Kick-off: six-axis collaborative robot arm with demonstration stand

Our customer is a brand that sells teaching equipment to technical colleges through its web shop. It wants a robot arm that works beside students without a fence and can later do real production work. The first lesson is to putt a golf ball, so each arm ships with a free stand and a putter. Plan for 6,000 a year.

What it must do:
- Carry 5 kg at 850 mm reach, move the tool at 2 m/s, and turn the tool at least 300° each way.
- Return to a taught point within ±0.05 mm.
- Feel contact at the tool in every direction, up to 50 N and 10 Nm.
- Hold its full load when the power fails.
- Meet IP54 and ISO 10218-1.

Limits:
- Arm with cable: 25 kg at most, for two people to lift.
- Stand: within 600 x 600 mm on the floor, 120 kg at most with everything on it. It is not anchored and must not tip with the loaded arm stretched out.

It must fit:
- Our control box, 6 m away: 48 V, 12 A at most, RS-485. Normal work should take about 200 W.
- Customers' mounting plates: four M8 on a 132 mm circle, two 8 mm pins on a 120 mm circle.
- Tools to ISO 9409-1-50-4-M6, with an eight-pole M8 connector giving 24 V at 1.5 A.

Returns of a machine this heavy would eat the margin. It must arrive ready to run, and a college technician must be able to cure a fault with hex keys within an hour.

Factory cost: €6,500 for arm and stand, without the control box.

We assemble, machine and test in house. Our suppliers cover sheet metal, composites, castings and forgings of all kinds, mouldings, extrusions, sintered parts, printing, springs, electronics and coating.

**Design reasoning**

**What the stretched arm asks**

The basic case is the arm level with 5 kg hanging at its end. The links give 425 + 392.2 + 99.7 = 917 mm from the shoulder axis to the tool's axis, so at 850 mm the elbow is still bent. The load gives 5 × 9.81 × 0.917 = 45 Nm. About 14 kg of arm, centred roughly half a metre out, adds 68 Nm. The shoulder must hold about 113 Nm, an estimate until the first arm is weighed.

**Decisions**

1. **Six joints in a row, each with its own drive.** Motors in the foot with belts would lighten the arm, but the belts would have to pass joints that turn a full turn, and a fault would mean stripping the arm. A drive in each joint can be changed alone.

2. **Two joint sizes, three of each.** One size would be cheapest to tool. But a large joint weighs about 2.4 kg more than a small one, and three at the wrist would add 7.2 × 9.81 × 0.85 = 60 Nm at the shoulder. That makes 173 Nm, beyond the 120 Nm that the joint can sustain. Six sizes would spread the tooling over 6,000 pieces each. Two sizes serve the cost aim.

3. **Strain wave gears, ratio 101.** A planetary gear with 3 arcminutes of play would let the tool move 0.00087 × 917 = 0.8 mm, against a target of 0.05. At 180°/s the large motor runs at 30 × 101 = 3,030 rpm and makes 35 V peak between phases, which leaves room under 48 V.

| Axis | Needs, Nm | Joint gives, rated / peak |
|---|---|---|
| Base | acceleration only | 120 / 150 |
| Shoulder | 113 | 120 / 150 |
| Elbow | about 45 | 120 / 150 |
| Wrist 1 | about 9 | 14 / 28 |
| Wrist 2 | about 5 | 14 / 28 |
| Wrist 3 | the load's own offset | 14 / 28 |

   The large motor gives 1.6 × 101 × 0.75 = 121 Nm, the small one 0.2 × 101 × 0.7 = 14 Nm. The gears are rated at 140 and 14 Nm average, 204 and 36 Nm peak. A crossed roller bearing, 110 or 70 mm outside, carries each output. With the wall around it, it sets the skins at 116 and 75 mm.

4. **A pin brake that slips.** A friction brake needs a coil that pulls against its whole clamping spring, here 240 N. Instead, a light star sits between bronze washers on the rotor, and a sprung pin catches one of its four arms. The coil only moves the pin, against 0.82 N at most. At a dry friction of 0.15 the star slips at 2 × 0.15 × 240 × 0.018 × 101 = 131 Nm at the joint, above the 113 Nm load. At 0.3 it slips at 262 Nm, below the 369 Nm that the gear bears for a moment.

5. **Position measured at the output.** A motor encoder alone would miss the gear's twist. An absolute 20-bit ring therefore rides on a tube fixed to the output. One step is 2π / 2²⁰ × 917 = 0.0055 mm at the tool. Faced pillars set the air gap and dowels the read head's place, so nothing needs adjusting after transport.

6. **One force sensor, at the tool.** Six joint torque sensors would feel contact anywhere but add six gauged parts. The cost aim decides for motor current at the joints and one hub on four gauged spokes behind the tool plate.

7. **Large joints meet in toothed faces under a split clamp.** A bolt circle would take many screws at each joint; this takes two M4. With 150 Nm of twist and 113 Nm of bending, the faces are pushed apart by 150 / 0.044 / tan 30° + 2 × 113 / 0.044 = 11 kN. Screws at 3 kN give π × 3 / tan 38.5° = 11.8 kN. In the wrist the clamp's neck would lie at 23 mm radius, through the heads of the gear's bolts on their 22 mm radius. There, eight radial M3 screws press a lip onto a 64 mm spigot.

8. **Aluminium tubes as links.** The upper tube is 86 x 3 mm, the forearm 75 x 2 mm. Under 5 kg they add 0.12 and 0.05 mm of sag at the tool.

9. **Wires through the middle.** Outside hoses would catch on students. Three wires run from board to board through a 14 mm bore, 8.2 mm in the wrist. Grommets grip them at both ends of each hollow shaft. A full turn takes up about 1.2 mm, and 3 mm of slack is left there.

10. **A heavy stand.** The arm stands 175 mm from the nearest edge. The loaded arm tips with about 8 kg·m, and the 87 kg stand resists with 87 × 0.224 = 19 kg·m. A 45 mm aluminium plate would barely balance, so the plate is steel.

**Making**

- Housings: A380, die cast; 18,000 large ones a year carry the dies. Walls are drafted, and seats keep stock for turning.
- Elbow bend: A356, gravity die cast over a sand core, since its inside is wider than its mouths.
- Foot: forged as a cup with 3° draft, then turned and milled.
- Links: drawn tube with turned ends welded on. Teeth, dowel hole and threads are cut afterwards in one fixture, so welding cannot tilt the axes.
- Caps: PC-ABS, injection moulded. Bands and foot lid: moulded EPDM. Gaskets: die-cut foam.
- Shafts and rotor hubs: 42CrMo4, turned, with ground seats. Output flanges, sensor and tool plate: 7075-T6, turned and milled.
- Brake stars, bronze washers and mounting plates: stamped.
- Stand: flame-cut steel plate on sawn aluminium profiles.
- Bought: gears, bearings, motors, encoders, solenoids, seals, connectors, putter.

**Assembly and service**

1. Build each joint aside: stator, gear, input shaft, output flange, rotor with brake, mounting plate, encoder, drive board. Test it.
2. Bolt the foot to the stand.
3. Add base, shoulder, upper tube, elbow, bend and forearm, closing one clamp at a time once the wires are through.
4. Pass the plugs of the joint before through each wrist's side port, then screw the wrist on.
5. Build and calibrate the force sensor in the open, fit it in the tool body, and screw that to the last wrist.
6. Slide home the bands, which were parked beside each connection before it was closed, plug in the wires, fit the caps.
7. Fit the putter.

To change a joint, take off the caps, slide the bands aside, unplug, and open its connections.

**Check against the brief**

- 5 kg at 850 mm: not shown yet, since 113 of 120 Nm rests on an estimated arm. The wrist allows the load's centre about 100 mm ahead of the tool face, by estimate at 5 × 9.81 × 0.223 + 2 = 13 of 14 Nm; at full stretch the shoulder then needs 5 × 9.81 × 1.04 + 68 = 119 Nm, which leaves no real margin. The arm must be weighed and the motor's heat at that torque tested; if either falls short, the shoulder needs a stronger motor or a lighter arm.
- 2 m/s: met by the arm, 2.7 m/s at 850 mm from one joint, but only on an anchored stand (see tipping). Is slower work on the free stand enough for the lessons?
- Tool turn: met, ±360° against 300°.
- Putting: putter and stand are in the model; the swing is to be tried under the speed cap.
- ±0.05 mm: to be tested.
- 50 N and 10 Nm: to be tested with an empty tool; missed with the full load, since a hanging 5 kg already uses 49 N of the range. Spokes, gauges and amplifiers must be laid out for 49 + 50 = 99 N, and for the load's moment on top of the 10 Nm, which costs resolution.
- Holding at power loss: met at rest, with 16 % in hand at the lowest friction, or 10 % with the load's centre 100 mm ahead of the tool face. Before the pins catch, each loaded joint can sink up to 0.9°, together about 24 mm at the tool, and further while a star slips. A lining with steadier friction than bronze must raise the lowest slip to 1.5 × 119 = 179 Nm without raising the 262; it has to be found by test. Eight star arms instead of four halve the sinking to 12 mm, if the pin still catches at speed. The model below has none of the changes asked for in this section, and lining, star, force sensor, clamp screws and the caps on torque and speed must be settled before it is released.
- IP54: to be tested.
- ISO 10218-1 and work without a fence: not shown. The reliability of the safety functions must be calculated, and the forces of a collision with a person measured.
- Arm mass: met by estimate, 20.6 kg, which leaves over 4 kg for the 6 m cable.
- Stand: met, 506 x 450 mm against 600 x 600, and about 108 kg in all, or 113 with the load, against 120.
- Tipping: met at rest; missed when a brake catches in motion, since it can pass on up to 262 Nm, 149 more than the load at rest, with only (19 − 8) × 9.81 = 108 Nm in hand. A hard stop at full load can turn the stand on the floor: the base gives 150 Nm, while friction holds about 108 × 9.81 × 0.3 × 0.2 = 64 Nm. Full-speed work needs an anchored stand. On the free one the drive boards must cap the base's torque at 40 Nm, which the floor holds down to a friction of 40 / (108 × 9.81 × 0.2) = 0.19. They must cap the speed too, so that no start or stop tips or shifts the stand, even when a brake catches; that cap is still to be found, and both are to be tested at full load and reach. The speed cap must also keep the stop short beside students: with 5 × 0.85² + 14 × 0.5² = 7.1 kg·m² to slow, and more for the arm's spread, 40 Nm would let the tool run on at least 7.1 × 2.35² / (2 × 40) × 0.85 = 0.42 m from 2 m/s, against 0.11 m with 150 Nm.
- Control box: met at 48 V and RS-485, by a 6 m cable, but one large joint at peak torque and full speed would take 471 / 0.75 = 628 W, more than the 576 W available. The controller must plan within that.
- 200 W in normal work: to be tested.
- Mounting and tool faces: met, with four M8 on 132 mm and two 8 mm pins on 120 mm at the foot, and four M6 on 50 mm with a 6 mm pin hole at the tool. Connector: fitted, but 1.5 A is to be tested, since the tool board's heat can shift the force sensor's zero.
- Ready on arrival, repair within an hour: to be tested.
- €6,500: not costed; the bought gears, motors and encoders, the castings and the assembly hours must be priced before release.

The gear ratings belong to a high-torque series and need the supplier's confirmation. The small gear has no margin at 14 Nm average. The clamps hold 11.8 kN against 11 at a friction of 0.15, but only 10.7 at 0.2, and if the power fails in motion, the brakes of base and shoulder can together ask for 262 / 0.044 / tan 30° + 2 × 262 / 0.044 = 22.2 kN, so they fall short. Each screw must keep at least 22.2 × tan 41.3° / π = 6.2 kN instead of 3; under an M4 head that presses with 6,200 / (π / 4 × (7² − 4.5²)) = 275 N/mm², about where the clamp's 6061 yields, so larger screws are needed. Whether the clamp has room for them is to be worked out, and the clamps are to be tested.

design.py (build123d, millimetres) builds the pieces and their assembly, and ends with product, the parts list, where each made piece names the folder of its shop programs. Its other words: bodies: what moves as one, the first standing still; joins: how the copies of a body hold; joints: a tree, each at 0 in the pose drawn; stops: copies that meet at the end of a range; couples: gears, screws, belts and cables; springs: their two ends; cables: drawn only; order: each copy with the way it comes from, and how far; show: about six seconds of the product at work; beside: lies by the product; carries: the load of its use; yearly: how many are made in a year; spec: the ratings, loads, sizes and flows of such a product; drives: what moves each axis; tools: tool points with their payload; tolerances: datums, sizes and fits that matter, by piece. Part 1 of 3:

FILE: design.py
"""Six-axis collaborative arm, 5 kg payload and 850 mm reach, on its plinth and holding a putter."""

from collections import defaultdict, namedtuple
from math import acos, atan2, copysign, cos, degrees, hypot, radians, sin, sqrt, tan

from build123d import *


# ---- Skeleton
SHOULDER_HEIGHT, UPPER_ARM, FOREARM = 162.5, 425, 392.2
ELBOW_STEP, LONG_NECK, TOOL_FACE = 131.2, 27, -99.6
POSE = {"base": -126, "shoulder": -76, "elbow": -120, "wrist 1": -76, "wrist 2": 89, "wrist 3": -90}  # controller's angles
TRAVEL, SPEED, RATIO = 360, 180, 101  # the travel is the controller's limit; within it the arm can reach itself and its plinth
FOOT_TURN = 45  # the cable leaves to the left rear

# ---- Fits and stock
BEARING_FIT, GEAR_FIT, SLIP, BOND, TUBE_PLAY = 0.005, 0.01, 0.015, 0.03, 0.15  # on the radius: k5 and M7, the gear's pilot, other pilots, glue line, spigot in a drawn tube
RING_PLAY, SEAL_TRACK, SEAL_CONE = 0.01, 0.03, 18  # on the radius: a bearing's sliding ring, a seal's track under its journal; angle of the cone that opens a lip
LIP_FIT, BAND_FIT = 0.98, 0.99  # bore of seal lips and bands, as a share of their seat
BAND_PINCH, RUBBER_GRIP = 0.2, 0.15  # squeeze at each edge of a band; oversize of seals on the radius
LEAD, STOCK = 0.4, 0.5  # lead-in chamfer, machining stock on die castings
RIB_DRAFT, WALL_DRAFT, POCKET_DRAFT, CORE_DRAFT, PIN_DRAFT = 1.1, 1.3, 1.6, 2, 3.5
THREAD_PITCH = {2: 0.4, 3: 0.5, 4: 0.7, 5: 0.8, 6: 1, 8: 1.25, 16: 1.5}
CLEARANCE = {2: 2.4, 3: 3.4, 4: 4.5, 6: 6.6, 8: 9}
NUT = {5: (8, 4.7), 6: (10, 5.2)}  # ISO 4032: across flats, height
CAP_HEAD = {2: (3.8, 1.5), 3: (5.5, 2.5), 4: (7, 3), 6: (10, 5), 8: (13, 6)}  # ISO 4762: head, key

# ---- Common to both joint sizes
CAP_WALL, CAP_TAPER, CAP_EDGE, CAP_FLOOR, CAP_RECESS = 2.2, 3, 11, 2.4, 6.6
BEAD, SKIRT, SKIRT_PLAY = 2, 1, 0.5
GASKET_T, GASKET_GAP, GASKET_W = 3, 2, 3.2  # closed-cell EPDM foam, squeezed by a third
PLATE_T, BOARD_T, HEAD_T, AIR_GAP = 2, 1.6, 3, 0.5
STANDOFF_AF, STUD, POST_THREAD, PILLAR_W = 5, 6, 7, 5.5
DOWEL_FIT, DOWEL_DEPTH = 0.02, 6  # a dowel's reamed hole is so much under its size where it is pressed in, and over where it locates
DOWEL_SLOT = 1  # a dowel that only clocks a piece stands in a radial slot, so much longer than wide
KEY_D, KEY_SLOT_W, KEY_SLOT_DEPTH = 3, 3.1, 5  # the rotor hub's cross pin and its slot in the input shaft
TUBE_PRESS, TUBE_LIP = 0.02, 1  # output flange and encoder hub on the cable tube: interference on the radius, and the lip that each stops on
TAIL_W, TAIL_FLANGE, TAIL_FLANGE_T = 4, 0.75, 0.8  # the flanged ball bearing at the cable tube's encoder end
WASHER_PRELOAD, WAVE_TURNS, CLIP_PLAY, STAMPED_PLAY, BARB = 0.2, 3, 0.1, 0.1, 0.4
STAR_ARMS, STROKE, SPRING_BORE, VENT_D, VENT_CROSS_D = 4, 3, 4, 2, 1.5
SPRING_D, SPRING_WIRE, SPRING_FITTED, SPRING_FREE = 3.6, 0.3, 10, 12  # 0.33 to 0.82 N
PLUNGER_R, SIGNAL_D, THIN_LEAD_D, TOOL_LEAD_D, NOTCH_W, NOTCH_R = 1, 1.6, 1.2, 1.5, 14, 1.5
GROMMET_H, GROMMET_LIP, GROMMET_FLAT, GROMMET_GRIP, WIRE_GRIP, SLIT = 7, 0.8, 1, 0.25, 0.3, 0.1  # a grommet is oversize on the radius, its holes under the wires' diameter
SLEEVE_PLAY, SLEEVE_WALL = 0.4, 0.7
GUARD_W, GUARD_GAP, GUARD_BEND = 16, 1, 2  # the mounting plate's tabs between wires and brake star
HEAT_BLOCK, HEAT_BLOCK_Y, HEAT_SCREW_X, HEAT_THREAD, PAD_T = (48, 12, 10), -29, 16, 7, 1.25  # under a large joint's transistors; the pad is squeezed to 1
SPOKE_W = 3


def stacked(s):
    """Works a joint's levels out from its sizes. The origin is where joint axis (z, toward the cap) and side port (x) cross."""
    s.deck = s.floor + s.floor_t
    s.race_z = s.floor - s.hat_t - s.race_w
    s.spline_top = s.spline_z + s.spline_w
    s.front_z = s.spline_z - 1 - s.bearing_w
    s.front_seal_z = s.front_z - s.preload_gap - s.seal_w
    s.rear_z = s.floor + 0.5
    s.rear_seal_z = s.rear_z + s.bearing_w + 0.5
    s.boss_top = s.rear_seal_z + s.seal_w + 1.2
    s.stator_top = s.stator_z + s.stack
    s.hub_z = s.stator_z - 0.5
    s.shaft_z, s.shaft_top = s.front_seal_z + 0.5, s.key_z + KEY_SLOT_DEPTH / 2
    s.spring_z = s.star_z - s.washer_t - s.spring_gap
    s.clip_z = s.star_z + s.star_t + s.washer_t
    s.pin_top = s.star_z + STROKE - 1
    s.pin_z = s.pin_top - s.pin_length
    s.plate_top = s.plate_z + PLATE_T
    s.nose_z = s.plate_z - NUT[s.coil_nose][1] - 0.8
    s.hub_top = s.plate_z - HEAD_T - AIR_GAP
    s.code_z = s.plate_top + HEAD_T + AIR_GAP
    s.board_z = s.plate_top + s.standoff
    s.board_top = s.board_z + BOARD_T
    s.tube_z, s.tube_top = s.flange_hub + TUBE_LIP, s.code_z + s.code_t
    s.tube_seat = s.tube_r - RING_PLAY - TUBE_PRESS
    s.tail_top = s.plate_top + TAIL_FLANGE_T
    s.guard_r, s.guards = s.star_tip + GUARD_GAP, {0: s.ring_top + 0.5, 270: s.star_z - 0.2}  # angle: lower edge
    s.wire_pitch = s.wire_d + 0.2
    s.out_seat = s.spline_top + s.out_grip - s.out_length
    s.notch_r = s.riser_r - 3.5
    return s


@stacked
class LARGE:
    name, torque, rated = "Large", 150, 120
    r, mouth, port, pitch, crotch, blend = 58, -65, 59, 137.8, (0.8, 0.8), 26
    rim, slope, crown, tilt, dome, bead_h, pads = 38, 22.5, 69, 10, 600, 5, ()
    post_r, posts = 49, {45: 25, 135: 15, 225: 15, 315: 25}  # cap screws: angle, length of the top standoff
    band_t, band_w = 1.5, 13.5
    port_face, port_bore, spoke_top, eye_r, port_wall = 65, 40.5, 60, 13, 2.4
    spokes = (30, 90, 150, 210, 270, 330)
    floor, floor_t, boss_r, ring_top, plate_z, plate_dowels = -30, 6, 21.5, 3, 23, (67.5, 247.5)
    gear_r, hat_t, race_w, race_r, race_bore = 55, 3, 21, 45, 34  # size 25 strain wave gear
    spline_z, spline_w, spline_r, spline_pilot, tooth_r = -58, 9, 42.5, 3, 31.5
    screw, screws, gear_circle, gear_length, out_circle, out_length, out_grip = 4, 12, 51, 30, 37.5, 25, 7
    flange_face, flange_hub, flange_r = -72.8, -81.8, 45.5
    bearing, journal_r, inner_r, bearing_r, bearing_w, seal_r, seal_w = "6805", 12.5, 14.4, 18.5, 7, 16, 4
    preload_strip, preload_gap, preload_free = 0.5, 2.3, 4  # 170 N on the input bearings, against the gear's thrust of 120 N at peak torque
    shaft_bore, cam_r, collar_r, press, tube_r, tube_bore = 10.25, 13.5, 14.25, 0.025, 8.5, 7
    key_z, key_length, tail, tail_inner, tail_r = 1.5, 10, "F6703", 9.6, 11.5
    stator_r, stator_bore, stator_z, stack, turns, rotor_bore = 42.5, 26, -15.5, 20, 5, 21
    star_z, star_t, star_bore, star_ring, star_tip, arm_root, arm_tip, arm_blend = 10.5, 1.5, 15, 21, 45, 13, 3.5, 16  # 18 g, 0.6 J at full speed
    washer_t, clip_t, clip_w, clip_groove = 1, 1.5, 3.5, 14.3  # DIN 471 30
    # Bronze on steel, dry, at friction 0.15 to 0.3: the star slips at 130 to 260 Nm at the joint; the loaded arm asks 113, and the gear bears 369 for a moment.
    spring_t, spring_gap, spring_free = 0.6, 0.9, 1.55  # disc spring, 240 N on the flat of its curve
    brake_r, brake_angle, guide_w, pin_d, pin_head, pin_length, coil_r, coil_h, coil_nose = 47.5, 165, 10.5, 6, 5.5, 23, 5.5, 18, 6
    code_bore, code_r, code_t, head_r, head_w = 14, 22, 3, 32, 18
    standoff, disc_r, riser_r, wire_d, phase_d, phase_arch = 11, 53, 50.3, 2.4, 2, 13


@stacked
class SMALL:
    name, torque, rated = "Small", 28, 14
    r, mouth, port, pitch, crotch, blend = 37.5, -45, 47.7, 99.7, (4, 1.5), 14
    rim, slope, crown, tilt, dome, bead_h = 25.5, 22, 57.5, 5, 300, 5
    pads = (126, 178, 0.6, 60), (134, 160, 1.1, 34)  # raised panels over the solenoid: angles, rise, top
    post_r, posts = 29.5, {60: 19, 180: 15, 300: 19}
    band_t, band_w = 1.2, 6.6
    port_face, port_bore, spoke_top, eye_r, port_wall = 56.2, 31.3, 43, 8, 1.4
    spokes, plug_way = (30, 90, 135, 225, 270, 330), 17
    floor, floor_t, boss_r, ring_top, plate_z, plate_dowels = -18, 5, 14.5, 4, 19, (30, 210)
    gear_r, hat_t, race_w, race_r, race_bore = 35, 2, 13, 27.5, 19.3  # size 14 strain wave gear
    spline_z, spline_w, spline_r, spline_pilot, tooth_r = -38, 6, 25, 2, 17.8
    screw, screws, gear_circle, gear_length, out_circle, out_length, out_grip = 3, 8, 32, 20, 22, 20, 6
    flange_face, flange_hub, flange_r = -54.5, -57.5, 28
    bearing, journal_r, inner_r, bearing_r, bearing_w, seal_r, seal_w = "6802", 7.5, 8.95, 12, 5, 10.5, 3
    preload_strip, preload_gap, preload_free = 0.3, 1.6, 2.9  # 58 N against a thrust of 40 N
    shaft_bore, cam_r, collar_r, press, tube_r, tube_bore = 5.5, 8.25, 8.8, 0.02, 5, 4.1
    key_z, key_length, tail, tail_inner, tail_r = 6, 8, "F6700", 5.9, 7.5
    stator_r, stator_bore, stator_z, stack, turns, rotor_bore = 25, 15, -6.5, 10, 4.5, 11
    star_z, star_t, star_bore, star_ring, star_tip, arm_root, arm_tip, arm_blend = 9.5, 1, 9, 13, 25.5, 7, 2, 4
    washer_t, clip_t, clip_w, clip_groove = 0.5, 1.2, 2.4, 8.5  # DIN 471 18
    spring_t, spring_gap, spring_free = 0.35, 0.5, 0.9  # disc spring, 68 N: the star slips at 23 to 45 Nm at the joint, and the gear bears 70
    brake_r, brake_angle, guide_w, pin_d, pin_head, pin_length, coil_r, coil_h, coil_nose = 28.5, 157.5, 7, 4, 4.5, 14.5, 4.5, 17, 5
    code_bore, code_r, code_t, head_r, head_w = 8.25, 14, 2, 22, 14
    standoff, disc_r, riser_r, wire_d, phase_d, phase_arch = 8, 33.5, 31.3, 1.6, 1.2, 8.5


# ---- Clamped connection: z = 0 on the pocketed face, the toothed flange above
CLAMP_IN, NECK_IN, BORE_IN, TEETH_W = 11.5, 14.5, 18, 5  # rim, neck and bore, inward from the skin
RIM_T, NECK_LENGTH, FLANK, CLAMP_W, CLAMP_GAP = 2.2, 6, 30, 11, 2
POCKET_DEPTH, TOOTH_H, KEY_TOOTH = 1.4, 1.3, 2  # the first tooth is wider by KEY_TOOTH a side
KEY_POCKET = KEY_TOOTH + 0.5  # its pocket is wider still, so that this tooth only clocks the joint and the equal teeth bear
LAND_GAP = 0.2  # the lands between the teeth stand back, so that only the flanks bear and there is no backlash
CLAMP_SCREW_IN, CLAMP_SEAT, CLAMP_THREAD, CLAMP_COUNTERBORE = 7.5, 10, 10.5, 8

# ---- Screwed connection of the wrist
SPIGOT_R, LIP_R, LIP_FLAT, LIP_FLAT_W, LIP_FLAT_R = 32, 33.5, 34.5, 6, 2.2
LIP_SEAT, LIP_SCREW, LIP_SCREWS, DOWEL_R = 5.5, 3.1, 8, 28.5  # band seat and screws, from the end of the skin
LIP_THREAD, LIP_HOLE, DOWEL_BOSS_W, DOWEL_RIB_W = 6.5, 3.2, 5.2, 2
SPIGOT_PLAY = 0.005  # on the radius, at its least: the screws press the lip onto the spigot, and friction carries the load
DOWEL_PRESS, DOWEL_SLIP, DOWEL_PROUD = (3 - DOWEL_FIT, 4), (3.1, 5), 4.5  # reamed holes for the 3 mm dowel: diameter, depth
PORT_SHOULDER = SMALL.pitch + SMALL.flange_face

# ---- Tubes and elbow bend
# A tube's ends are TIG welded all round onto their spigots (5356 filler) and dressed flush, so that no seam shows.
# Teeth, dowel hole and threads of both ends are then cut in one fixture, which makes the joints' axes parallel
UPPER_R, UPPER_WALL, FORE_R, FORE_WALL, BEND_R, BEND_WALL = 43, 3, 37.5, 2, 48.5, 4
TEETH = {LARGE.r: 16, BEND_R: 12}
FLARE_RIM, FLARE_BLEND, SPIGOT = 11, 8, 20
FLARE_LENGTH = {LARGE.r: 31, BEND_R: 27}
BEND_X = 59  # where its skin ends toward the forearm
BEND_Z = ELBOW_STEP + LARGE.flange_face - NECK_LENGTH  # and toward the elbow
PLUG_Z, PLUG_RIM = SMALL.mouth - 0.7, 12  # the solid rim keeps the weld's root 9.5 from the groove
PLUG_GROOVE, PLUG_GROOVE_Z = 2.5, SMALL.port_face - SMALL.pitch + 0.3  # room for the housing's lip
UPPER_TUBE = UPPER_ARM - 2 * (LARGE.port_face + FLARE_LENGTH[LARGE.r])
FORE_START = BEND_X + NECK_LENGTH + FLARE_LENGTH[BEND_R]
FORE_TUBE = FOREARM - SMALL.pitch - PLUG_Z - PLUG_RIM - FORE_START

# ---- Foot: four M8 on a 132 circle, two 8 mm pins
FOOT_R, FOOT_RIM, FOOT_CONE, FOOT_BOLTS, FOOT_HOLE, FOOT_PINS, FOOT_PIN = 74.5, 18, 76, 66, 8.5, 60, 8
FOOT_TOP = SHOULDER_HEIGHT + LARGE.flange_face
FOOT_ROOM, FOOT_ROOF, FORGE_DRAFT = 52, 78, 3
LID_SEAT, LID_H, LID_T, LID_SQUEEZE = 53.5, 4.5, 2.5, 0.5  # the rubber lid that closes the underside
POCKET_AT, POCKET_R, POCKET_ANGLE = 66.8, 8.3, 54
GLAND_Z, GLAND_SEAT, GLAND_SPOT, GLAND_THREAD, CABLE_D = 13, 72.5, 23, 11, 10

# ---- Tool flange: ISO 9409-1-50-4-M6; levels in the frame of wrist 3
TOOL_R, TOOL_CIRCLE, TOOL_RECESS, TOOL_RECESS_DEPTH, TOOL_PIN, TOOL_PROUD, TOOL_T = 31.5, 25, 15.75, 6.2, 6, 6.5, 13
TOOL_SINK = 7.2  # countersinks of the five holes
TOOL_ROOM, SENSOR_Z, SENSOR_T, SENSOR_R, SENSOR_CIRCLE = 26, -81, 7, 33.5, 29
SENSOR_SEAT, SENSOR_POCKET_W, SENSOR_POCKET = -60, 6, (22, 28.9)  # the sensor's screws go in from the wrist's side
SENSOR_HUB, SENSOR_RING, SENSOR_SPOKE, SENSOR_BORE, HUB_CIRCLE, WINDOW_R = 15, 26, 3, 5, 10.5, 1.6
HUB_DOWEL, GAUGE, GAUGE_AT, GAUGE_LEAD_D = 4, (3, 2.5, 0.4), (18, 22.5), 0.6  # the gauges lie at both roots of each spoke
SENSOR_PLAY, HUB_PLAY = 0.05, 0.1  # on the radius: the flexure in the body; the tool plate's pilot in the hub, where the dowels locate
TOOL_BOARD_R, TOOL_STANDOFF = 25, 5
SOCKET_Z, SOCKET_FLAT, SOCKET_FLAT_L = -64, 36.3, 13
SOCKET_TAIL, SOCKET_COLLAR, SOCKET_NOSE, SOCKET_CAP_R, SOCKET_CAP_TOP = 9, 1.5, 7, 5, 9.5

# ---- Plinth, putter and ball
# The plinth stands free and is for light, slow work such as putting; for full load and speed the foot is bolted to an anchored stand.
PLINTH_X, PLINTH_Y, PLINTH_T, PLINTH_CENTRE, PLINTH_EDGE = 500, 450, 45, (-45, 50), 20
RAIL_H, RAIL_W, SIDE_RAIL_W, RAIL_WALL, END_CAP_T = 60, 120, 40, 3, 6
SLOT_W, SLOT_LIP, SLOT_ROOM, SLOT_DEPTH, PLINTH_COUNTERBORE = 10, 4, 20, 15, (15, 8.5)  # slot 10 profiles
PLINTH_CORNER, PLINTH_CHAMFER, PLINTH_UNDER_CHAMFER, RAIL_BREAK = 3, 1.5, 1, 0.3  # the cut edges that a hand meets are broken
PLINTH_THREAD, PLINTH_PIN_DEPTH = 15, 12
PLINTH_TOP = RAIL_H + PLINTH_T
PLINTH_BOLTS = [(PLINTH_CENTRE[0] + i * (PLINTH_X / 2 - PLINTH_EDGE), PLINTH_CENTRE[1] + j * (PLINTH_Y / 2 - PLINTH_EDGE)) for i in (-1, 1) for j in (-1, 0, 1)]
HOLDER_R, HOLDER_T, HOLDER_PILOT, HOLDER_SLOT_DEPTH, HOLDER_COUNTERBORE = 35, 10, 5, 5.3, (11, 6)
PUTTER_R, PUTTER_SHAFT, PUTTER_TURN, BLADE = 4.75, 445, 163, (30, 118, 24)
BALL_D, BALL_AT, PUTT, PUTT_LINE = 42.7, (-27, -380), 450, -8

ALONG_X, FLIP = Rot(0, 90, 0), Rot(180, 0, 0)  # turn a feature's z onto +x, or over
BASE = (Align.CENTER, Align.CENTER, Align.MIN)


# ======== Features

def lean(angle, height):
    return tan(radians(angle)) * height


def polar(r, angle):
    return r * cos(radians(angle)), r * sin(radians(angle))


def spaced(count, first=0):
    return [first + 360 * k / count for k in range(count)]


def circle_of(r, z, angles):
    return [Rot(0, 0, a) * Pos(r, 0, z) for a in angles]


def contour(corners):
    """Corners (u, v), (u, v, chamfer) or (u, v, 0, radius) of a closed outline, as (u, v, radius of the arc that ends there; + turns left)."""
    points = []
    for before, corner, after in zip(corners[-1:] + corners, corners, corners[1:] + corners):
        u, v, cut, radius = (*corner, 0, 0)[:4]
        if not (cut or radius):
            points.append((u, v, 0))
            continue
        a, b = ([w / hypot(p[0] - u, p[1] - v) for w in (p[0] - u, p[1] - v)] for p in (before, after))
        cut = cut or radius / tan(acos(a[0] * b[0] + a[1] * b[1]) / 2)
        points += [(u + a[0] * cut, v + a[1] * cut, 0), (u + b[0] * cut, v + b[1] * cut, copysign(radius, a[1] * b[0] - a[0] * b[1]))]
    return points


def section(corners, plane=Plane.XY):
    points, edges = contour(corners), []
    for (u0, v0, _), (u1, v1, radius) in zip(points[-1:] + points, points):
        a, b = Vector(u0, v0), Vector(u1, v1)
        if radius:
            sag = copysign(abs(radius) - sqrt(radius ** 2 - (b - a).length ** 2 / 4), radius)
            edges.append(Edge.make_three_point_arc(a, (a + b) / 2 + Vector(v1 - v0, u0 - u1).normalized() * sag, b))
        else:
            edges.append(Edge.make_line(a, b))
    return plane * Face(Wire(edges))


def spun(profile):
    """The solid that a profile of (r, z) corners sweeps about z."""
    return Solid.revolve(section(profile, Plane.XZ), 360, Axis.Z)


def turned(profile, at=Pos(), mode=Mode.ADD):
    add(at * spun(profile), mode=mode)


def ring_profile(inner, outer, low, high, cut=0):
    return [(inner, low, cut if inner else 0), (outer, low, cut), (outer, high, cut), (inner, high, cut if inner else 0)]


def drilled(places, d, depth):
    """Holes that enter each place along its -z."""
    add([at * spun(ring_profile(0, d / 2, -depth, 0)) for at in places], mode=Mode.SUBTRACT)


def dowel_slot(at, d, depth):
    """A slot along the place's x, whose flanks fit the dowel."""
    with BuildSketch(Plane(at), mode=Mode.PRIVATE) as slot:
        SlotCenterToCenter(DOWEL_SLOT, d + DOWEL_FIT)
    extrude(slot.sketch, -depth, mode=Mode.SUBTRACT)


def tap_drill(d, depth, pitch=None):
    """Diameter and depth of the drilling for a thread."""
    pitch = pitch or THREAD_PITCH[d]
    return round(d - pitch + 0.01, 1), depth + 2 * pitch


def tapped(places, d, depth):
    drilled(places, d, depth)
    drilled(places, *tap_drill(d, depth))


def sector(inner, outer, first, last, rib, corner):
    """The window between two ribs that lie along the angles first and last."""
    with BuildSketch(mode=Mode.PRIVATE) as window:
        Circle(outer)
        Circle(inner, mode=Mode.SUBTRACT)
        for angle, side in ((90, 1), (90 + last - first, -1)):
            with Locations(Rot(0, 0, angle) * Pos(0, side * (rib / 2 - outer))):
                Rectangle(3 * outer, 2 * outer, mode=Mode.SUBTRACT)
        fillet(window.vertices(), corner)
    return Rot(0, 0, first - 90) * window.face()


def cored_sector(inner, outer, first, last, top, depth):
    """A drafted pocket between two cast ribs."""
    d, corner = lean(POCKET_DRAFT, depth), 2.5 if last - first > 45 else 1.5
    ends = [Pos(0, 0, z) * sector(inner + e, outer - e, first, last, SPOKE_W + 2 * e, corner) for z, e in ((top - depth, d), (top, 0))]
    return Solid.make_loft([f.outer_wire() for f in ends], ruled=True)


def sheared(solid, angle):
    """The solid raised toward +x by that slope; its walls stay upright."""
    return solid.transform_geometry(Matrix([[1, 0, 0, 0], [0, 1, 0, 0], [lean(angle, 1), 0, 1, 0], [0, 0, 0, 1]]))


def rim_plane(s, lift=0):
    """The sloping plane on which housing and cap meet."""
    return Plane(Pos(0, 0, s.rim + lift) * Rot(0, -s.slope, 0))


def clamp_neck(r, face=0, way=1):
    """Rim, 30 degree flank and neck of a clamped flange whose skin has radius r, from its face away."""
    flank = RIM_T + lean(FLANK, NECK_IN - CLAMP_IN)
    return [(r - inward, face + way * z) for inward, z in ((CLAMP_IN, RIM_T), (NECK_IN, flank), (NECK_IN, NECK_LENGTH))]


def tooth_prisms(r, height, wider, top=0):
    """Radial V ridges under z = top, the first wider: the teeth of one flange, and at full depth the pockets of the other."""
    prisms = []
    for angle in spaced(TEETH[r]):
        key = 0 if angle else wider
        root, tip = (key + (POCKET_DEPTH + z) / lean(FLANK, 1) for z in (top, top - height))
        corners = [(-root, top), *([(-tip, top - height)] if tip else []), (tip, top - height), (root, top)]
        prisms.append(Rot(0, 0, angle) * Solid.extrude(section(corners, Plane.YZ.offset(r - BORE_IN - 2)), (BORE_IN - CLAMP_IN + 3, 0, 0)))
    return prisms


def face_teeth(r, at=Pos()):
    ring = spun(ring_profile(r - CLAMP_IN - TEETH_W, r - CLAMP_IN, -2 * TOOTH_H, 1))
    add([at * (prism & ring) for prism in tooth_prisms(r, TOOTH_H, KEY_TOOTH, LAND_GAP)])


def face_pockets(r, at):
    add([at * prism for prism in tooth_prisms(r, POCKET_DEPTH, KEY_POCKET)], mode=Mode.SUBTRACT)


def clamp_seat(r, at):
    """Turns and pockets a clamped flange out of a casting's stock."""
    turned([(r + 1, -NECK_LENGTH), (r + 1, 3), (0, 3), (0, 0), (r - CLAMP_IN, 0), *clamp_neck(r, 0, -1)], at, Mode.SUBTRACT)
    face_pockets(r, at)


def lip_profile():
    """Band seat, lip and bore of a screwed port, measured along it from the joint's axis."""
    s, seat = SMALL, SMALL.r - SMALL.band_t
    return [(seat, s.port), (seat, s.port + LIP_SEAT), (LIP_R, s.port + LIP_SEAT), (LIP_R, s.port_face, LEAD), (SPIGOT_R, s.port_face, LEAD), (SPIGOT_R, PORT_SHOULDER)]


def lip_screws(r=LIP_FLAT):
    return [at * ALONG_X for at in circle_of(r, SMALL.port + LIP_SCREW, spaced(LIP_SCREWS, 180 / LIP_SCREWS))]


def lip_holes(at):
    """Flats and holes for the radial screws of a screwed port, and its dowel hole."""
    notch = [(LIP_FLAT + x, y * (LIP_FLAT_W / 2 + LIP_FLAT_R), 0, LIP_FLAT_R) for x, y in ((0, -1), (6, -1), (6, 1), (0, 1))]
    flat = Solid.extrude(section(notch, Plane.XY.offset(SMALL.port)), (0, 0, LIP_SEAT + 1))
    add([at * Rot(0, 0, a) * flat for a in spaced(LIP_SCREWS, 180 / LIP_SCREWS)], mode=Mode.SUBTRACT)
    drilled([at * screw for screw in lip_screws()], LIP_HOLE, LIP_FLAT - SPIGOT_R + 0.5)
    drilled([at * Pos(0, DOWEL_R, PORT_SHOULDER)], *DOWEL_SLIP)


# ======== Housings and caps

def tee(s, low, reach):
    """Barrel and side port of one diameter, joined by a blend that widens from the crotches to the flanks."""
    r, blend, high = s.r, s.blend, s.r + 15
    under, over = ((r + c - blend) / r for c in s.crotch)
    prism = lambda corners: Solid.extrude(section(corners, Plane.XZ.offset(2 * r)), (0, 4 * r, 0))
    barrel = Solid.make_cylinder(r, high - low, Plane((0, 0, low), (-1, 0, 0), (0, 0, 1)))
    barrel -= prism([(0, -blend), (2 * r, -blend - 2 * r * under), (2 * r, blend + 2 * r * over), (0, blend)])
    port = Solid.make_cylinder(r, reach, Plane((0, 0, 0), (0, 0, 1), (1, 0, 0)))
    port &= prism([(blend, 0), (blend + 4 * r * under, -4 * r), (blend + 4 * r * over, 4 * r)])
    faces = [f for body, axis in ((barrel, Axis.Z), (port, Axis.X)) for kind in (GeomType.CYLINDER, axis) for f in body.faces().filter_by(kind)]
    arc, middle = (1, sqrt(0.5), 1), blend * (1 - sqrt(0.5))
    for y in (-r, r):
        for up, crotch in zip((-1, 1), s.crotch):
            poles = [[(h + f, v, up * h), (h, v, up * h), (h, v, up * (h + f))] for h, v, f in ((r, 0, crotch), (r, y, crotch), (0, y, blend))]
            faces.append(Face.make_bezier_surface(poles, [[a * b for a in arc] for b in arc]))
        sides = [Edge.make_three_point_arc((0, y, up * blend), (middle, y, up * middle), (blend, y, 0)) for up in (-1, 1)]
        faces.append(Face(Wire([Edge.make_line((0, y, -blend), (0, y, blend)), *sides])))
    return Solid(Shell(faces)).fix()


def gear_core(s):
    """The cast room for gear, rear bearing and seal."""
    levels = [s.mouth - STOCK, s.floor - STOCK, s.rear_z + s.bearing_w - STOCK, s.rear_seal_z + s.seal_w - STOCK, s.boss_top]
    steps = (s.gear_r, 1.8), (s.bearing_r, PIN_DRAFT), (s.seal_r, PIN_DRAFT), (s.journal_r + 1, PIN_DRAFT)
    walls = [p for (r, draft), low, high in zip(steps, levels, levels[1:]) for p in ((r - 0.3, low), (r - 0.3 - lean(draft, high - low), high))]
    return spun([(0, levels[0]), *walls, (0, s.boss_top)])


def motor_room(s):
    """The cast room on the cap side, with the bearing boss and the stator's ring standing in it."""
    top, crest = s.r + 15, s.ring_top
    wall = lambda z: s.gear_r - lean(WALL_DRAFT, s.r - z)
    inner, outer, foot = s.stator_r - STOCK, s.stator_r + 3, lean(CORE_DRAFT, crest - s.deck)
    return spun([(0, s.boss_top), (s.boss_r, s.boss_top, 0, 1), (s.boss_r + lean(PIN_DRAFT, s.boss_top - s.deck), s.deck, 0, 1.5),
                 (inner - foot, s.deck, 0, 1.5), (inner, crest), (outer, crest), (outer + foot, s.deck, 0, 1),
                 (wall(s.deck), s.deck, 0, 1), (wall(top), top), (0, top)])


def guide_cores(s):
    """The large brake pin's guide is cored from the cap side and, under the flexspline's brim, from the gear side."""
    at, depth, r, low = Rot(0, 0, s.brake_angle) * Pos(s.brake_r, 0), 20, s.pin_d / 2 - 0.25, s.floor - STOCK
    return (at * spun([(0, s.ring_top - depth), (r - lean(2.3, depth), s.ring_top - depth), (r, s.ring_top), (0, s.ring_top)]),
            at * spun([(0, low), (r + 2, low), (r + 2 - lean(4, s.deck - low), s.deck, 0, 1), (0, s.deck)]))


def motor_core(s):
    """That room less the brake pin's guide and the pillars that carry the mounting plate; these stand back for the brake star."""
    crest, swept = s.plate_z + STOCK, s.star_tip + 0.6
    with BuildPart() as core:
        add(motor_room(s))
        for angle, half, top in [*((a, PILLAR_W / 2, crest) for a in (*s.posts, *s.plate_dowels)), (s.brake_angle, s.guide_w / 2, s.ring_top)]:
            foot = lean(WALL_DRAFT if top == crest else CORE_DRAFT, top - s.deck + 1)
            pillar = section([(-half - foot, s.deck - 1), (half + foot, s.deck - 1), (half, top), (-half, top)], Plane.YZ.offset(s.stator_r + 1))
            add(Rot(0, 0, angle) * Solid.extrude(pillar, (s.r - s.stator_r, 0, 0)), mode=Mode.SUBTRACT)
        turned([(0, s.ring_top), (swept, s.ring_top), (swept + lean(CORE_DRAFT, crest + 1 - s.ring_top), crest + 1), (0, crest + 1)])
        if s is LARGE:
            add(guide_cores(s)[0])
    return core.part


def pillar_stock(s):
    """Where the rim is lower than the pillars, they rise on inside the gasket."""
    r, crest = s.disc_r - 0.5, s.plate_z + STOCK
    return spun([(0, 0), (r + lean(CORE_DRAFT, crest), 0), (r, crest), (0, crest)])


def port_stock(s, neck):
    """The cast collar from which the side port's flange or lip is turned."""
    r = (s.r - CLAMP_IN if s is LARGE else s.r - s.band_t) + 0.3
    low, high = s.port + neck + STOCK, s.port_face + neck + STOCK
    return ALONG_X * spun([(0, low), (r + lean(CORE_DRAFT, high - low), low), (r, high), (0, high)])


def port_core(s, neck):
    """The cast pockets of the side port: a recess, windows between spokes, and the eye for the wires."""
    top, face = s.spoke_top, s.port_face + neck + STOCK
    mouth = s.port_bore + lean(CORE_DRAFT, face - neck - top)
    bore = mouth - lean(RIB_DRAFT if neck else CORE_DRAFT, face - top)
    with BuildPart() as core:
        for first, last in zip(s.spokes, (*s.spokes[1:], s.spokes[0] + 360)):
            add(ALONG_X * cored_sector(s.eye_r + 3, bore - 0.05, first, last, top, top - 0.55 * s.r))
        turned([(0, top), (bore, top), (mouth, face), (0, face)], ALONG_X)
        if s is LARGE:
            for first in (20, 200):  # the cheeks between flange and skin are cored
                add(ALONG_X * cored_sector(s.r - CLAMP_IN + 0.6, s.gear_r, first, first + 140, s.port + STOCK, 37))
        else:
            # A boss takes the dowel; at the seven other turns where the screw holes would meet, a rib stops it, so a wrist seats one way only.
            boss = PORT_SHOULDER + neck + STOCK
            for angle in spaced(LIP_SCREWS):
                with BuildSketch(Plane(ALONG_X * Rot(0, 0, angle) * Pos(0, DOWEL_R + 4, boss))):
                    SlotCenterToCenter(8, DOWEL_RIB_W if angle else DOWEL_BOSS_W, rotation=90)
                extrude(amount=-boss, taper=-RIB_DRAFT, mode=Mode.SUBTRACT)
        turned(ring_profile(0, s.gear_r + s.port_wall, -s.r, s.r), Rot(0, 0, 180), Mode.SUBTRACT)
        start = s.stator_r + 4.5
        turned([(0, start), (s.eye_r - lean(PIN_DRAFT, top - start), start), (s.eye_r, top), (0, top)], ALONG_X)
        if s is SMALL:  # the eye runs on toward the cap as a slot, which a plug enters upright
            with BuildSketch(Plane(ALONG_X * Pos(-s.plug_way / 2, 0, top))):
                SlotCenterToCenter(s.plug_way, NOTCH_W)
            extrude(amount=start - top, taper=PIN_DRAFT)
    return core.part


def gear_seat(s):
    """Turned seats for the roller bearing, the rear bearing and its seal."""
    shoulder, seal = s.rear_z + s.bearing_w, s.rear_seal_z + s.seal_w
    return [(s.gear_r, s.mouth, LEAD), (s.gear_r, s.floor), (s.bearing_r + RING_PLAY, s.floor, LEAD), (s.bearing_r + RING_PLAY, shoulder),
            (s.seal_r, shoulder, LEAD), (s.seal_r, seal), (s.journal_r + 1, seal), (s.journal_r + 1, s.boss_top + 1)]


def stator_seat(s):
    return [(s.stator_r + LEAD, s.ring_top), (s.stator_r, s.ring_top - LEAD), (s.stator_r, s.stator_z), (s.stator_r - 2.5, s.stator_z)]


def plate_seat(s):
    """The pillars are faced with the stator's bore: they set the encoders' air gaps."""
    faced = s.disc_r + 0.4
    return [(faced, s.plate_z + 1), (faced, s.plate_z), (s.star_tip, s.plate_z)]


def brake_holes(s):
    """Diameter and depth of the seat for the brake's spring and of the reamed guide for its pin."""
    sunk = s.ring_top - s.pin_z
    return (SPRING_BORE, sunk + SPRING_FITTED), (s.pin_d, sunk + STROKE + 1)


def make_housing(s, neck=0):
    with BuildPart() as housing:
        add(tee(s, s.mouth, s.port + neck + STOCK))
        split(bisect_by=rim_plane(s), keep=Keep.BOTTOM)
        add([port_stock(s, neck), pillar_stock(s)])
        for core in (motor_core(s), port_core(s, neck)):
            add(core, mode=Mode.SUBTRACT)
        turned([(0, s.mouth - 1), (s.r + 1, s.mouth - 1), (s.r + 1, s.mouth), *gear_seat(s), (0, s.boss_top + 1)], mode=Mode.SUBTRACT)
        for seat in (stator_seat(s), plate_seat(s)):
            turned([*seat, (seat[-1][0], seat[0][1])], mode=Mode.SUBTRACT)
        tapped([at * FLIP for at in circle_of(s.gear_circle, s.floor, spaced(s.screws))], s.screw, s.floor_t + 2)
        tapped(circle_of(s.post_r, s.plate_z, s.posts), 3, POST_THREAD)
        drilled(circle_of(s.post_r, s.plate_z, s.plate_dowels), 3 - DOWEL_FIT, DOWEL_DEPTH)
        for d, depth in brake_holes(s):
            drill_point = lean(31, d / 2) * (d > SPRING_BORE)
            turned([(0, -depth - drill_point), (d / 2, -depth), (d / 2, 0), (0, 0)], Pos(*polar(s.brake_r, s.brake_angle), s.ring_top), Mode.SUBTRACT)
        if s is LARGE:
            add(guide_cores(s)[1], mode=Mode.SUBTRACT)
            clamp_seat(s.r, Pos(s.port_face, 0) * ALONG_X)
        else:
            end = s.port_face + 2
            turned([(0, end), (s.r + 1, end), (s.r + 1, s.port), *lip_profile(), (0, PORT_SHOULDER)], Pos(neck, 0) * ALONG_X, Mode.SUBTRACT)
            lip_holes(Pos(neck, 0) * ALONG_X)
    return housing.part


def cap_dome(s, grow=0, drop=0):
    """The cap's tapered wall and tilted crown, wider by grow and lower by drop."""
    low, crown = s.rim - lean(s.slope, s.r) - 8, s.crown - drop
    wide = s.r + 1 + grow
    top = wide - lean(CAP_TAPER, crown - low)
    with BuildSketch(Plane.XZ, mode=Mode.PRIVATE) as half:
        with BuildLine():
            arc = RadiusArc((0, crown), (top, crown - s.dome + sqrt(s.dome ** 2 - top ** 2)), s.dome)
            Polyline(arc @ 1, (wide, low), (0, low), arc @ 0)
        make_face()
        fillet(half.vertices().sort_by_distance((top, crown))[0], CAP_EDGE + min(grow, 0))
    return sheared(Solid.revolve(half.sketch.face(), 360, Axis.Z), s.tilt)


def cap_seats(s):
    """Where the cap's screws bear."""
    return [Rot(0, 0, angle) * Pos(s.post_r, 0, s.board_top + length + CAP_FLOOR) for angle, length in s.posts.items()]


def cap_outside(s):
    with BuildPart() as body:
        middle = s.rim - SKIRT
        turned([(0, middle - 35), (s.r + BEAD + lean(0.6, 35), middle - 35), (s.r + BEAD - lean(0.6, 35), middle + 35), (0, middle + 35)])
        split(bisect_by=rim_plane(s, s.bead_h - SKIRT), keep=Keep.BOTTOM)
        fillet(body.faces().filter_by(GeomType.PLANE).sort_by(Axis.Z)[-1].edges(), 1.2)
        add(cap_dome(s))
        for first, last, rise, top in s.pads:
            ends = [Pos(0, 0, z) * sector(s.r / 2, s.r + 8, first, last, lean(3, z), 1) for z in (0, top)]
            add(cap_dome(s, rise, 2 + rise) & Solid.make_loft([f.outer_wire() for f in ends], ruled=True))
        split(bisect_by=rim_plane(s, -SKIRT), keep=Keep.TOP)
        for seat in cap_seats(s):
            with BuildSketch(Plane(seat * Pos(5, 0))):
                SlotCenterToCenter(10, CAP_RECESS)
            extrude(amount=15, taper=-2, mode=Mode.SUBTRACT)
    return body.part


def cap_inside(s):
    """The room under the cap, with the rebate for the gasket and the screw holes."""
    with BuildPart() as room:
        turned([(0, s.rim - 35), (s.r + SKIRT_PLAY + lean(0.6, 35), s.rim - 35), (s.r + SKIRT_PLAY - lean(0.6, 35), s.rim + 35), (0, s.rim + 35)])
        split(bisect_by=rim_plane(s, GASKET_GAP / cos(radians(s.slope))), keep=Keep.BOTTOM)
        add(cap_dome(s, -CAP_WALL, CAP_WALL))
        for seat in cap_seats(s):
            with BuildSketch(Plane(seat * Pos(5, 0, -CAP_FLOOR))):
                SlotCenterToCenter(10, CAP_RECESS + 3)
            extrude(amount=15, taper=-2, mode=Mode.SUBTRACT)
            turned([(0, -CAP_FLOOR), (CLEARANCE[3] / 2 + 0.05, -CAP_FLOOR), (CLEARANCE[3] / 2, 0), (0, 0)], seat)
    return room.part


def make_cap(s):
    with BuildPart() as cap:
        add(cap_outside(s))
        add(cap_inside(s), mode=Mode.SUBTRACT)
    return cap.part


def gasket_ovals(s):
    """Half axes of the gasket's outer and inner edge."""
    outer = (s.r - 0.3) / cos(radians(s.slope)), s.r
    return outer, tuple(a - GASKET_W for a in outer)


def make_gasket(s):
    outer, inner = gasket_ovals(s)
    with BuildPart() as gasket:
        with BuildSketch():
            Ellipse(*outer)
            Ellipse(*inner, mode=Mode.SUBTRACT)
        extrude(amount=GASKET_T)
    return gasket.part


def make_turned(profile):
    with BuildPart() as piece:
        turned(profile)
    return piece.part


def band_profile(s, r):
    """A cover band, which is stretched over its seat and pinched between its shoulders."""
    bore = (r - s.band_t) * BAND_FIT
    return [(bore, 0), (r, 0, 0.3), (r, s.band_w, 0.3), (bore, s.band_w)]


def make_band(s, r):
    return make_turned(band_profile(s, r))


def slide_ring_profile(s):
    """z = 0 at the housing's mouth; the spigot slips into the gear bore, and the band presses the flange against the mouth."""
    bore = s.gear_r - 3 if s is LARGE else LIP_R + 0.3
    under_band = [(bore, -2), (s.r - s.band_t - 0.05, -2, 0.3), (s.r - s.band_t - 0.05, -0.7)] if s is LARGE else [(bore, -0.85)]
    return [*under_band, (s.r - 0.2, under_band[-1][1]), (s.r - 0.2, 0), (s.gear_r - 0.1, 0), (s.gear_r - 0.1, 4, LEAD), (bore, 4)]


def make_slide_ring(s):
    return make_turned(slide_ring_profile(s))


# ======== Gear unit

def flange_profile(s):
    """The output flange: pilot for the circular spline, a sliding seat for the front bearing, the seal's seat, and a nose into which the cable tube is pressed."""
    top, relief, washer, nose = s.spline_z + 2, s.spline_z - 1, s.front_z - s.preload_gap, s.eye_r - 1
    inside = [(s.flange_r, top, LEAD), (s.spline_r + SLIP, top, LEAD), (s.spline_r + SLIP, s.spline_z), (s.tooth_r + 1, s.spline_z), (s.tooth_r + 1, relief),
              (s.bearing_r + RING_PLAY, relief, LEAD), (s.bearing_r + RING_PLAY, washer), (s.seal_r, washer, 0.3), (s.seal_r, s.front_seal_z),
              (s.tube_seat, s.front_seal_z, 0.3), (s.tube_seat, s.tube_z), (s.tube_bore, s.tube_z)]
    if s is LARGE:
        land, web = s.flange_face + LAND_GAP, s.front_seal_z - 5
        outside = [(nose, web), (s.bearing_r, web, LEAD), (s.bearing_r, land), (s.r - CLAMP_IN, land), *clamp_neck(s.r, s.flange_face), (s.flange_r, s.flange_face + NECK_LENGTH)]
    else:
        outside = [(nose, s.flange_face), (SPIGOT_R - SPIGOT_PLAY, s.flange_face, LEAD), (SPIGOT_R - SPIGOT_PLAY, s.mouth + 2, LEAD), (s.flange_r, s.mouth + 2)]
    return [(s.tube_bore, s.flange_hub, LEAD), (nose, s.flange_hub, LEAD), *outside, *inside]


def spigot_holes():
    """Radial threads and dowel hole of a spigot that enters a screwed port."""
    tapped([Pos(0, 0, -SMALL.pitch) * at for at in lip_screws(SPIGOT_R)], 3, LIP_THREAD)
    drilled([Pos(0, DOWEL_R, SMALL.flange_face) * FLIP], *DOWEL_PRESS)


def make_output_flange(s):
    with BuildPart() as flange:
        turned(flange_profile(s))
        bolts = [at * FLIP for at in circle_of(s.out_circle, s.flange_face, spaced(s.screws))]
        drilled(bolts, CLEARANCE[s.screw], s.spline_z - s.flange_face)
        drilled(bolts, CAP_HEAD[s.screw][0] + 0.5, s.out_seat - s.flange_face)
        if s is LARGE:
            face_teeth(s.r, Pos(0, 0, s.flange_face))
        else:
            spigot_holes()
    return flange.part


def make_flexspline(s):
    """Hat-shaped; its brim is clamped between the roller bearing and the housing."""
    # Its teeth and those of the circular spline are left off
    brim, wall = s.floor - s.hat_t, s.tooth_r - 0.1
    with BuildPart() as hat:
        turned([(wall - 0.5, s.spline_z), (wall, s.spline_z), (wall, brim + 0.3), (s.race_r, brim + 0.3), (s.race_r + 0.5, brim), (s.gear_r - SLIP, brim),
                (s.gear_r - SLIP, s.floor, 0.6), (s.race_r, s.floor), (s.race_r, brim + 0.9), (wall - 0.5, brim + 0.9)])
        drilled(circle_of(s.gear_circle, s.floor, spaced(s.screws)), CLEARANCE[s.screw], s.hat_t)
    return hat.part


def make_circular_spline(s):
    with BuildPart() as spline:
        turned(ring_profile(s.tooth_r, s.spline_r, s.spline_z, s.spline_top, LEAD))
        drilled(circle_of(s.out_circle, s.spline_top, spaced(s.screws)), CLEARANCE[s.screw], s.spline_w)
    return spline.part


def make_wave_generator(s):
    # The oval cam and its flexible bearing are one round disc
    r, low, high, balls = s.tooth_r - 0.65, s.spline_z + 0.5, s.spline_top, 0.4 * s.spline_w
    return make_turned([(s.cam_r, low), (r - balls - 1, low), (r - balls - 1, low + 1), (r - 1, low + 1), (r - 1, low), (r, low),
                        (r, high, 0.3), (r - 1, high), (r - 1, high - 1), (r - balls - 1, high - 1), (r - balls - 1, high), (s.cam_r, high, 0.3)])


def raceway(s, r):
    # The crossed rollers are a ridge on the inner ring
    middle, half = (s.spline_top + s.floor - s.hat_t) / 2, s.race_w / 7
    return [(r, middle - half), (r + half, middle), (r, middle + half)]


def make_roller_outer(s):
    top = s.race_z + s.race_w
    with BuildPart() as ring:
        turned([(s.race_r, s.race_z), (s.gear_r - SLIP, s.race_z, LEAD), (s.gear_r - SLIP, top, LEAD), (s.race_r, top), *raceway(s, s.race_r)[::-1]])
        drilled(circle_of(s.gear_circle, top, spaced(s.screws)), CLEARANCE[s.screw], s.race_w)
    return ring.part


def make_roller_inner(s):
    """Its ground pilot centres the circular spline, and through that the output flange."""
    top, r, pilot, lip = s.race_z + s.race_w - 0.5, s.race_r - 0.06, s.spline_r + GEAR_FIT, s.spline_top - s.spline_pilot
    with BuildPart() as ring:
        turned([(s.race_bore, s.spline_top), (pilot, s.spline_top), (pilot, lip, LEAD), (r, lip), *raceway(s, r), (r, top), (s.race_bore, top)])
        drilled([at * FLIP for at in circle_of(s.out_circle, s.spline_top, spaced(s.screws))], s.screw, s.out_grip + 2)
    return ring.part


def shaft_seats(s):
    """Seal track, front journal, cam seat, collar, rear journal, seal track and hub seat of the input shaft: radius, from, to."""
    journal, track, hub = s.journal_r + BEARING_FIT, s.journal_r - SEAL_TRACK, s.journal_r - 0.5 - SLIP
    levels = [s.shaft_z + LEAD / lean(SEAL_CONE, 1), s.front_z, s.front_z + s.bearing_w, s.spline_top, s.rear_z, s.rear_z + s.bearing_w, s.hub_z - (track - hub) / lean(SEAL_CONE, 1)]
    return [*zip((track, journal, s.cam_r + s.press, s.collar_r, journal, track), levels, levels[1:]), (hub, s.hub_z, s.shaft_top)]


def shaft_outline(s):
    """A ground cone leads onto each seal track. It starts inside the lip's bore, and guides the bearing, which passes the track without touching it."""
    steps = [(r, z) for r, *ends in shaft_seats(s) for z in ends]
    return [(steps[0][0] - LEAD, s.shaft_z), *steps]


def shaft_profile(s):
    return [(s.shaft_bore, s.shaft_z), *shaft_outline(s)[:-1], (*shaft_outline(s)[-1], LEAD), (s.shaft_bore, s.shaft_top)]


def make_input_shaft(s):
    with BuildPart() as shaft:
        turned(shaft_profile(s))
        with Locations((s.shaft_bore, 0, s.shaft_top - KEY_SLOT_DEPTH)):
            Box(6, KEY_SLOT_W, KEY_SLOT_DEPTH, align=BASE, mode=Mode.SUBTRACT)
    return shaft.part


def ball_track(r, width):
    # The balls are a ridge on the inner ring
    return [(r, 0), (r, width / 2 - 1.2), (r + 0.6, width / 2, 0, 1.5), (r, width / 2 + 1.2), (r, width)]


def make_bearing_inner(s):
    return make_turned([(s.journal_r, 0, 0.3), *ball_track(s.inner_r, s.bearing_w), (s.journal_r, s.bearing_w, 0.3)])


def make_bearing_outer(s):
    return make_turned([(s.bearing_r, 0, 0.3), (s.bearing_r, s.bearing_w, 0.3), *ball_track(s.inner_r + 0.05, s.bearing_w)[::-1]])


def make_tail_inner(s):
    return make_turned([(s.tube_r, 0, 0.2), *ball_track(s.tail_inner, TAIL_W), (s.tube_r, TAIL_W, 0.2)])


def make_tail_outer(s):
    flange, under = s.tail_r + TAIL_FLANGE, TAIL_W - TAIL_FLANGE_T
    return make_turned([(s.tail_r, 0, 0.3), (s.tail_r, under), (flange, under), (flange, TAIL_W), *ball_track(s.tail_inner + 0.05, TAIL_W)[::-1]])


def make_lip_seal(bore, seat, width):
    lip, r = bore * LIP_FIT, seat + RUBBER_GRIP
    return make_turned([(bore + 0.6, 0), (r, 0, 0.3), (r, width, 0.3), (seat - 0.7, width), (seat - 0.7, 1), (bore + 1.1, 1), (bore + 0.7, width - 0.4), (lip, width - 0.4), (lip, width - 1.2)])


def make_wave_washer(s):
    # Its nested turns are one strip of three waves, drawn only a little higher than their gap; the free height is in the part's name
    bore, r, strip = s.seal_r + 0.1, s.bearing_r - 0.1, WAVE_TURNS * s.preload_strip
    rise = (s.preload_gap + WASHER_PRELOAD - strip) / 2
    edges = [Edge.make_spline([(*polar(x, a), rise * (1 + cos(radians(3 * a)))) for a in spaced(24)], periodic=True) for x in (bore, r)]
    with BuildPart() as washer:
        add(Solid.extrude(Face.make_surface_from_curves(*edges), (0, 0, strip)))
    return washer.part


def make_disc_spring(s):
    # Drawn only a little higher than its gap; the free height is in the part's name
    bore, high = s.star_bore + STAMPED_PLAY, s.spring_gap + WASHER_PRELOAD
    return make_turned([(bore, 0), (s.star_ring, high - s.spring_t), (s.star_ring, high), (bore, s.spring_t)])

def cable_tube_profile(s):
    """Ground to one diameter for output flange, tail bearing and encoder hub."""
    r = s.tube_r - RING_PLAY
    return [(s.tube_bore, s.tube_z), (r, s.tube_z, 0.3), (r, s.tube_top, 0.3), (s.tube_bore, s.tube_top)]


def make_cable_tube(s):
    return make_turned(cable_tube_profile(s))


def wire_holes(s, wire_d):
    """Three tight holes through a grommet, and the slit by which it is laid round the wires."""
    with Locations([(0, k * s.wire_pitch, 0) for k in (-1, 0, 1)]):
        Hole((wire_d - WIRE_GRIP) / 2)
    with Locations((0, s.wire_pitch - NOTCH_W / 2, 0)):
        Box(SLIT, NOTCH_W, 2 * GROMMET_H, mode=Mode.SUBTRACT)


def make_grommet(s, wire_d):
    """One grips the wires in the cable tube's output end, and one in the drive board, whose flats key it: they twist only between the two."""
    with BuildPart() as grommet:
        turned(ring_profile(0, s.tube_bore + GROMMET_GRIP, 0, GROMMET_H, LEAD))
        sleeve, reach = s.tube_bore - SLEEVE_PLAY, s.board_z - GROMMET_LIP - s.tube_top + 0.5
        turned(ring_profile(sleeve - SLEEVE_WALL, sleeve, -reach, 0))  # it keeps the wires off the tube's mouth
        with Locations(circle_of(s.tube_bore - GROMMET_FLAT + 2, GROMMET_LIP, spaced(2))):
            Box(4, 2 * s.tube_r, BOARD_T, align=BASE, mode=Mode.SUBTRACT)
        wire_holes(s, wire_d)
    return grommet.part


def make_port_grommet(s):
    """It grips the side port's wires and snaps into the drive board's notch; its head takes their pull, and the housing's wall keeps it in."""
    back, front = s.notch_r - s.riser_r, s.wire_d / 2 + 1.2
    with BuildPart() as grommet:
        for over, level in ((BARB, -2), (0, -1), (GROMMET_FLAT, 0)):
            with BuildSketch(Plane.XY.offset(level * BOARD_T)):
                with Locations(((back - over + front) / 2, 0)):
                    RectangleRounded(front - back + over, NOTCH_W + 2 * over, NOTCH_R)
            extrude(amount=BOARD_T)
        wire_holes(s, s.wire_d)
    return grommet.part


# ======== Motor, brake and encoders

def make_stator(s):
    inner, outer, low, high = s.stator_bore + 0.8, s.stator_r - 2, s.stator_z - s.turns, s.stator_top + s.turns
    return make_turned([(s.stator_bore, s.stator_z), (inner, s.stator_z), (inner, low, 0, 1.5), (outer, low, 0, 1.5), (outer, s.stator_z), (s.stator_r - BOND, s.stator_z, LEAD),
                        (s.stator_r - BOND, s.stator_top), (outer, s.stator_top), (outer, high, 0, 1.5), (inner, high, 0, 1.5), (inner, s.stator_top), (s.stator_bore, s.stator_top)])


def make_rotor(s):
    return make_turned(ring_profile(s.rotor_bore, s.stator_bore - AIR_GAP, s.stator_z, s.stator_top, LEAD))


def clip_groove(s):
    """The disc spring holds the circlip against the upper flank."""
    return s.clip_z - CLIP_PLAY, s.clip_z + s.clip_t


def rotor_hub_profile(s):
    """Seats for the magnet ring, the brake's friction stack with its circlip, and the motor encoder's ring. A shoulder in its bore stops on the shaft's end."""
    bore, seat, collar, washer, code = s.journal_r - 0.5, s.rotor_bore - BOND, s.rotor_bore + 2, s.spring_z, s.hub_top - s.code_t
    low, high = clip_groove(s)
    return [(bore, s.hub_z, 0.3), (seat, s.hub_z, LEAD), (seat, s.stator_top), (collar, s.stator_top), (collar, washer, LEAD), (s.star_bore, washer),
            (s.star_bore, low), (s.clip_groove, low), (s.clip_groove, high), (s.star_bore, high),
            (s.star_bore, code), (s.code_bore - BOND, code), (s.code_bore - BOND, s.hub_top, 0.3), (s.shaft_bore, s.hub_top), (s.shaft_bore, s.shaft_top), (bore, s.shaft_top)]


def key_hole(s):
    """Where the cross pin's hole starts, and its depth."""
    r = s.rotor_bore + 2 * (s.key_z > s.stator_top)
    return Pos(r, 0, s.key_z) * ALONG_X, r - s.shaft_bore


def make_rotor_hub(s):
    """It slides onto the input shaft by hand, with retaining compound, and a cross pin drives it. Two flats on its neck drive the thrust washers."""
    with BuildPart() as hub:
        turned(rotor_hub_profile(s))
        with Locations(circle_of(s.code_bore + 2, s.spring_z, spaced(2, 90))):
            Box(4, 2 * s.star_bore, s.hub_top - s.spring_z, align=BASE, mode=Mode.SUBTRACT)
        at, depth = key_hole(s)
        drilled([at], KEY_D - DOWEL_FIT, depth)
    return hub.part


def make_thrust_washer(s):
    """The brake's bronze facings. One lies on each side of the star and turns with the hub, so that neither disc spring nor circlip is rubbed."""
    with BuildPart() as washer:
        Cylinder(s.star_ring, s.washer_t, align=BASE)
        with BuildSketch():
            Circle(s.star_bore + STAMPED_PLAY)
            Rectangle(2 * s.star_ring, 2 * (s.code_bore + STAMPED_PLAY), mode=Mode.INTERSECT)
        extrude(amount=s.washer_t, mode=Mode.SUBTRACT)
    return washer.part


def make_brake_star(s):
    """A light ring whose tapered arms spring when the brake pin catches one."""
    root = s.star_ring - 3
    with BuildPart() as star:
        with BuildSketch() as outline:
            Circle(s.star_ring)
            with PolarLocations(0, STAR_ARMS):
                Polygon((root, -s.arm_root / 2), (s.star_tip, -s.arm_tip / 2), (s.star_tip, s.arm_tip / 2), (root, s.arm_root / 2), align=None)
            fillet([v for v in outline.vertices() if abs(hypot(v.X, v.Y) - s.star_ring) < 0.01], s.arm_blend)
            fillet([v for v in outline.vertices() if hypot(v.X, v.Y) > s.star_tip], 0.8)
        extrude(amount=s.star_t)
        Hole(s.star_bore + STAMPED_PLAY)
    return star.part


def brake_pin_profile(s):
    """Shank, stop collar and head; the head stands in the star's way until the solenoid pushes it under."""
    shank, stop, collar, head = s.pin_d / 2 - 0.02, s.pin_d / 2 + 1, s.ring_top + STROKE, s.star_z - 0.5
    return [(0, s.pin_z), (shank, s.pin_z, 0.2), (shank, collar), (stop, collar), (stop, head, 0, 0.5), (s.pin_head, head, 0.3), (s.pin_head, s.pin_top, 0.3), (0, s.pin_top)]


def pin_vents(s):
    """Place, diameter and depth of a hole up the shank and of one across the collar."""
    across, stop = (s.ring_top + STROKE + s.star_z - 0.5) / 2, s.pin_d / 2 + 1
    return (Pos(0, 0, s.pin_z) * FLIP, VENT_D, across + 1 - s.pin_z), (Pos(stop, 0, across) * ALONG_X, VENT_CROSS_D, 2 * stop + 1)


def make_brake_pin(s):
    """The large pin is vented, so that neither air nor oil in its blind guide holds it back."""
    with BuildPart() as pin:
        turned(brake_pin_profile(s))
        if s is LARGE:
            for at, d, depth in pin_vents(s):
                drilled([at], d, depth)
    return pin.part


def make_brake_spring():
    return make_turned(ring_profile(SPRING_D / 2 - SPRING_WIRE, SPRING_D / 2, 0, SPRING_FITTED))


def make_solenoid(s):
    bore, top = PLUNGER_R + 0.04, s.plate_top + s.coil_h
    return make_turned([(bore, s.nose_z), (s.coil_nose / 2, s.nose_z, LEAD), (s.coil_nose / 2, s.plate_top), (s.coil_r, s.plate_top), (s.coil_r, top, LEAD), (bore, top)])


def make_plunger(s):
    """Push rod with a stop collar below the coil and the hand release button above it."""
    r, button = PLUNGER_R, s.plate_top + s.coil_h + STROKE + 0.5
    return make_turned([(0, s.pin_top), (r, s.pin_top), (r, s.nose_z - 1), (1.5 * r, s.nose_z - 1), (1.5 * r, s.nose_z), (r, s.nose_z),
                        (r, button), (2 * r, button), (2 * r, button + 1.2, 0.3), (0, button + 1.2)])


def make_code_ring(s):
    return make_turned(ring_profile(s.code_bore, s.code_r, 0, s.code_t, 0.3))


def head_screws(s):
    return [(side * (s.head_w / 2 - 3), s.head_r - 3.5) for side in (-1, 1)]


def make_read_head(s, hole):
    with BuildPart() as head:
        inner = s.code_bore + 1
        extrude(section([(x * s.head_w / 2, y, 0, 1.5) for x, y in ((-1, inner), (1, inner), (1, s.head_r), (-1, s.head_r))]), HEAD_T)
        drilled([Pos(x, y, HEAD_T) for x, y in head_screws(s)], hole, HEAD_T)
    return head.part


def encoder_hub_profile(s):
    """It is pressed onto the cable tube just above the tail bearing, until its lip meets the tube's end, which sets the air gap."""
    seat, low, top = s.code_bore - SLIP, s.tail_top + 0.5, s.tube_top + TUBE_LIP
    return [(s.tube_seat, low, 0.3), (seat, low, 0.3), (seat, s.tube_top), (s.code_bore + 1, s.tube_top), (s.code_bore + 1, top, 0.3),
            (s.tube_bore, top, 0.3), (s.tube_bore, s.tube_top), (s.tube_seat, s.tube_top)]


def make_encoder_hub(s):
    return make_turned(encoder_hub_profile(s))
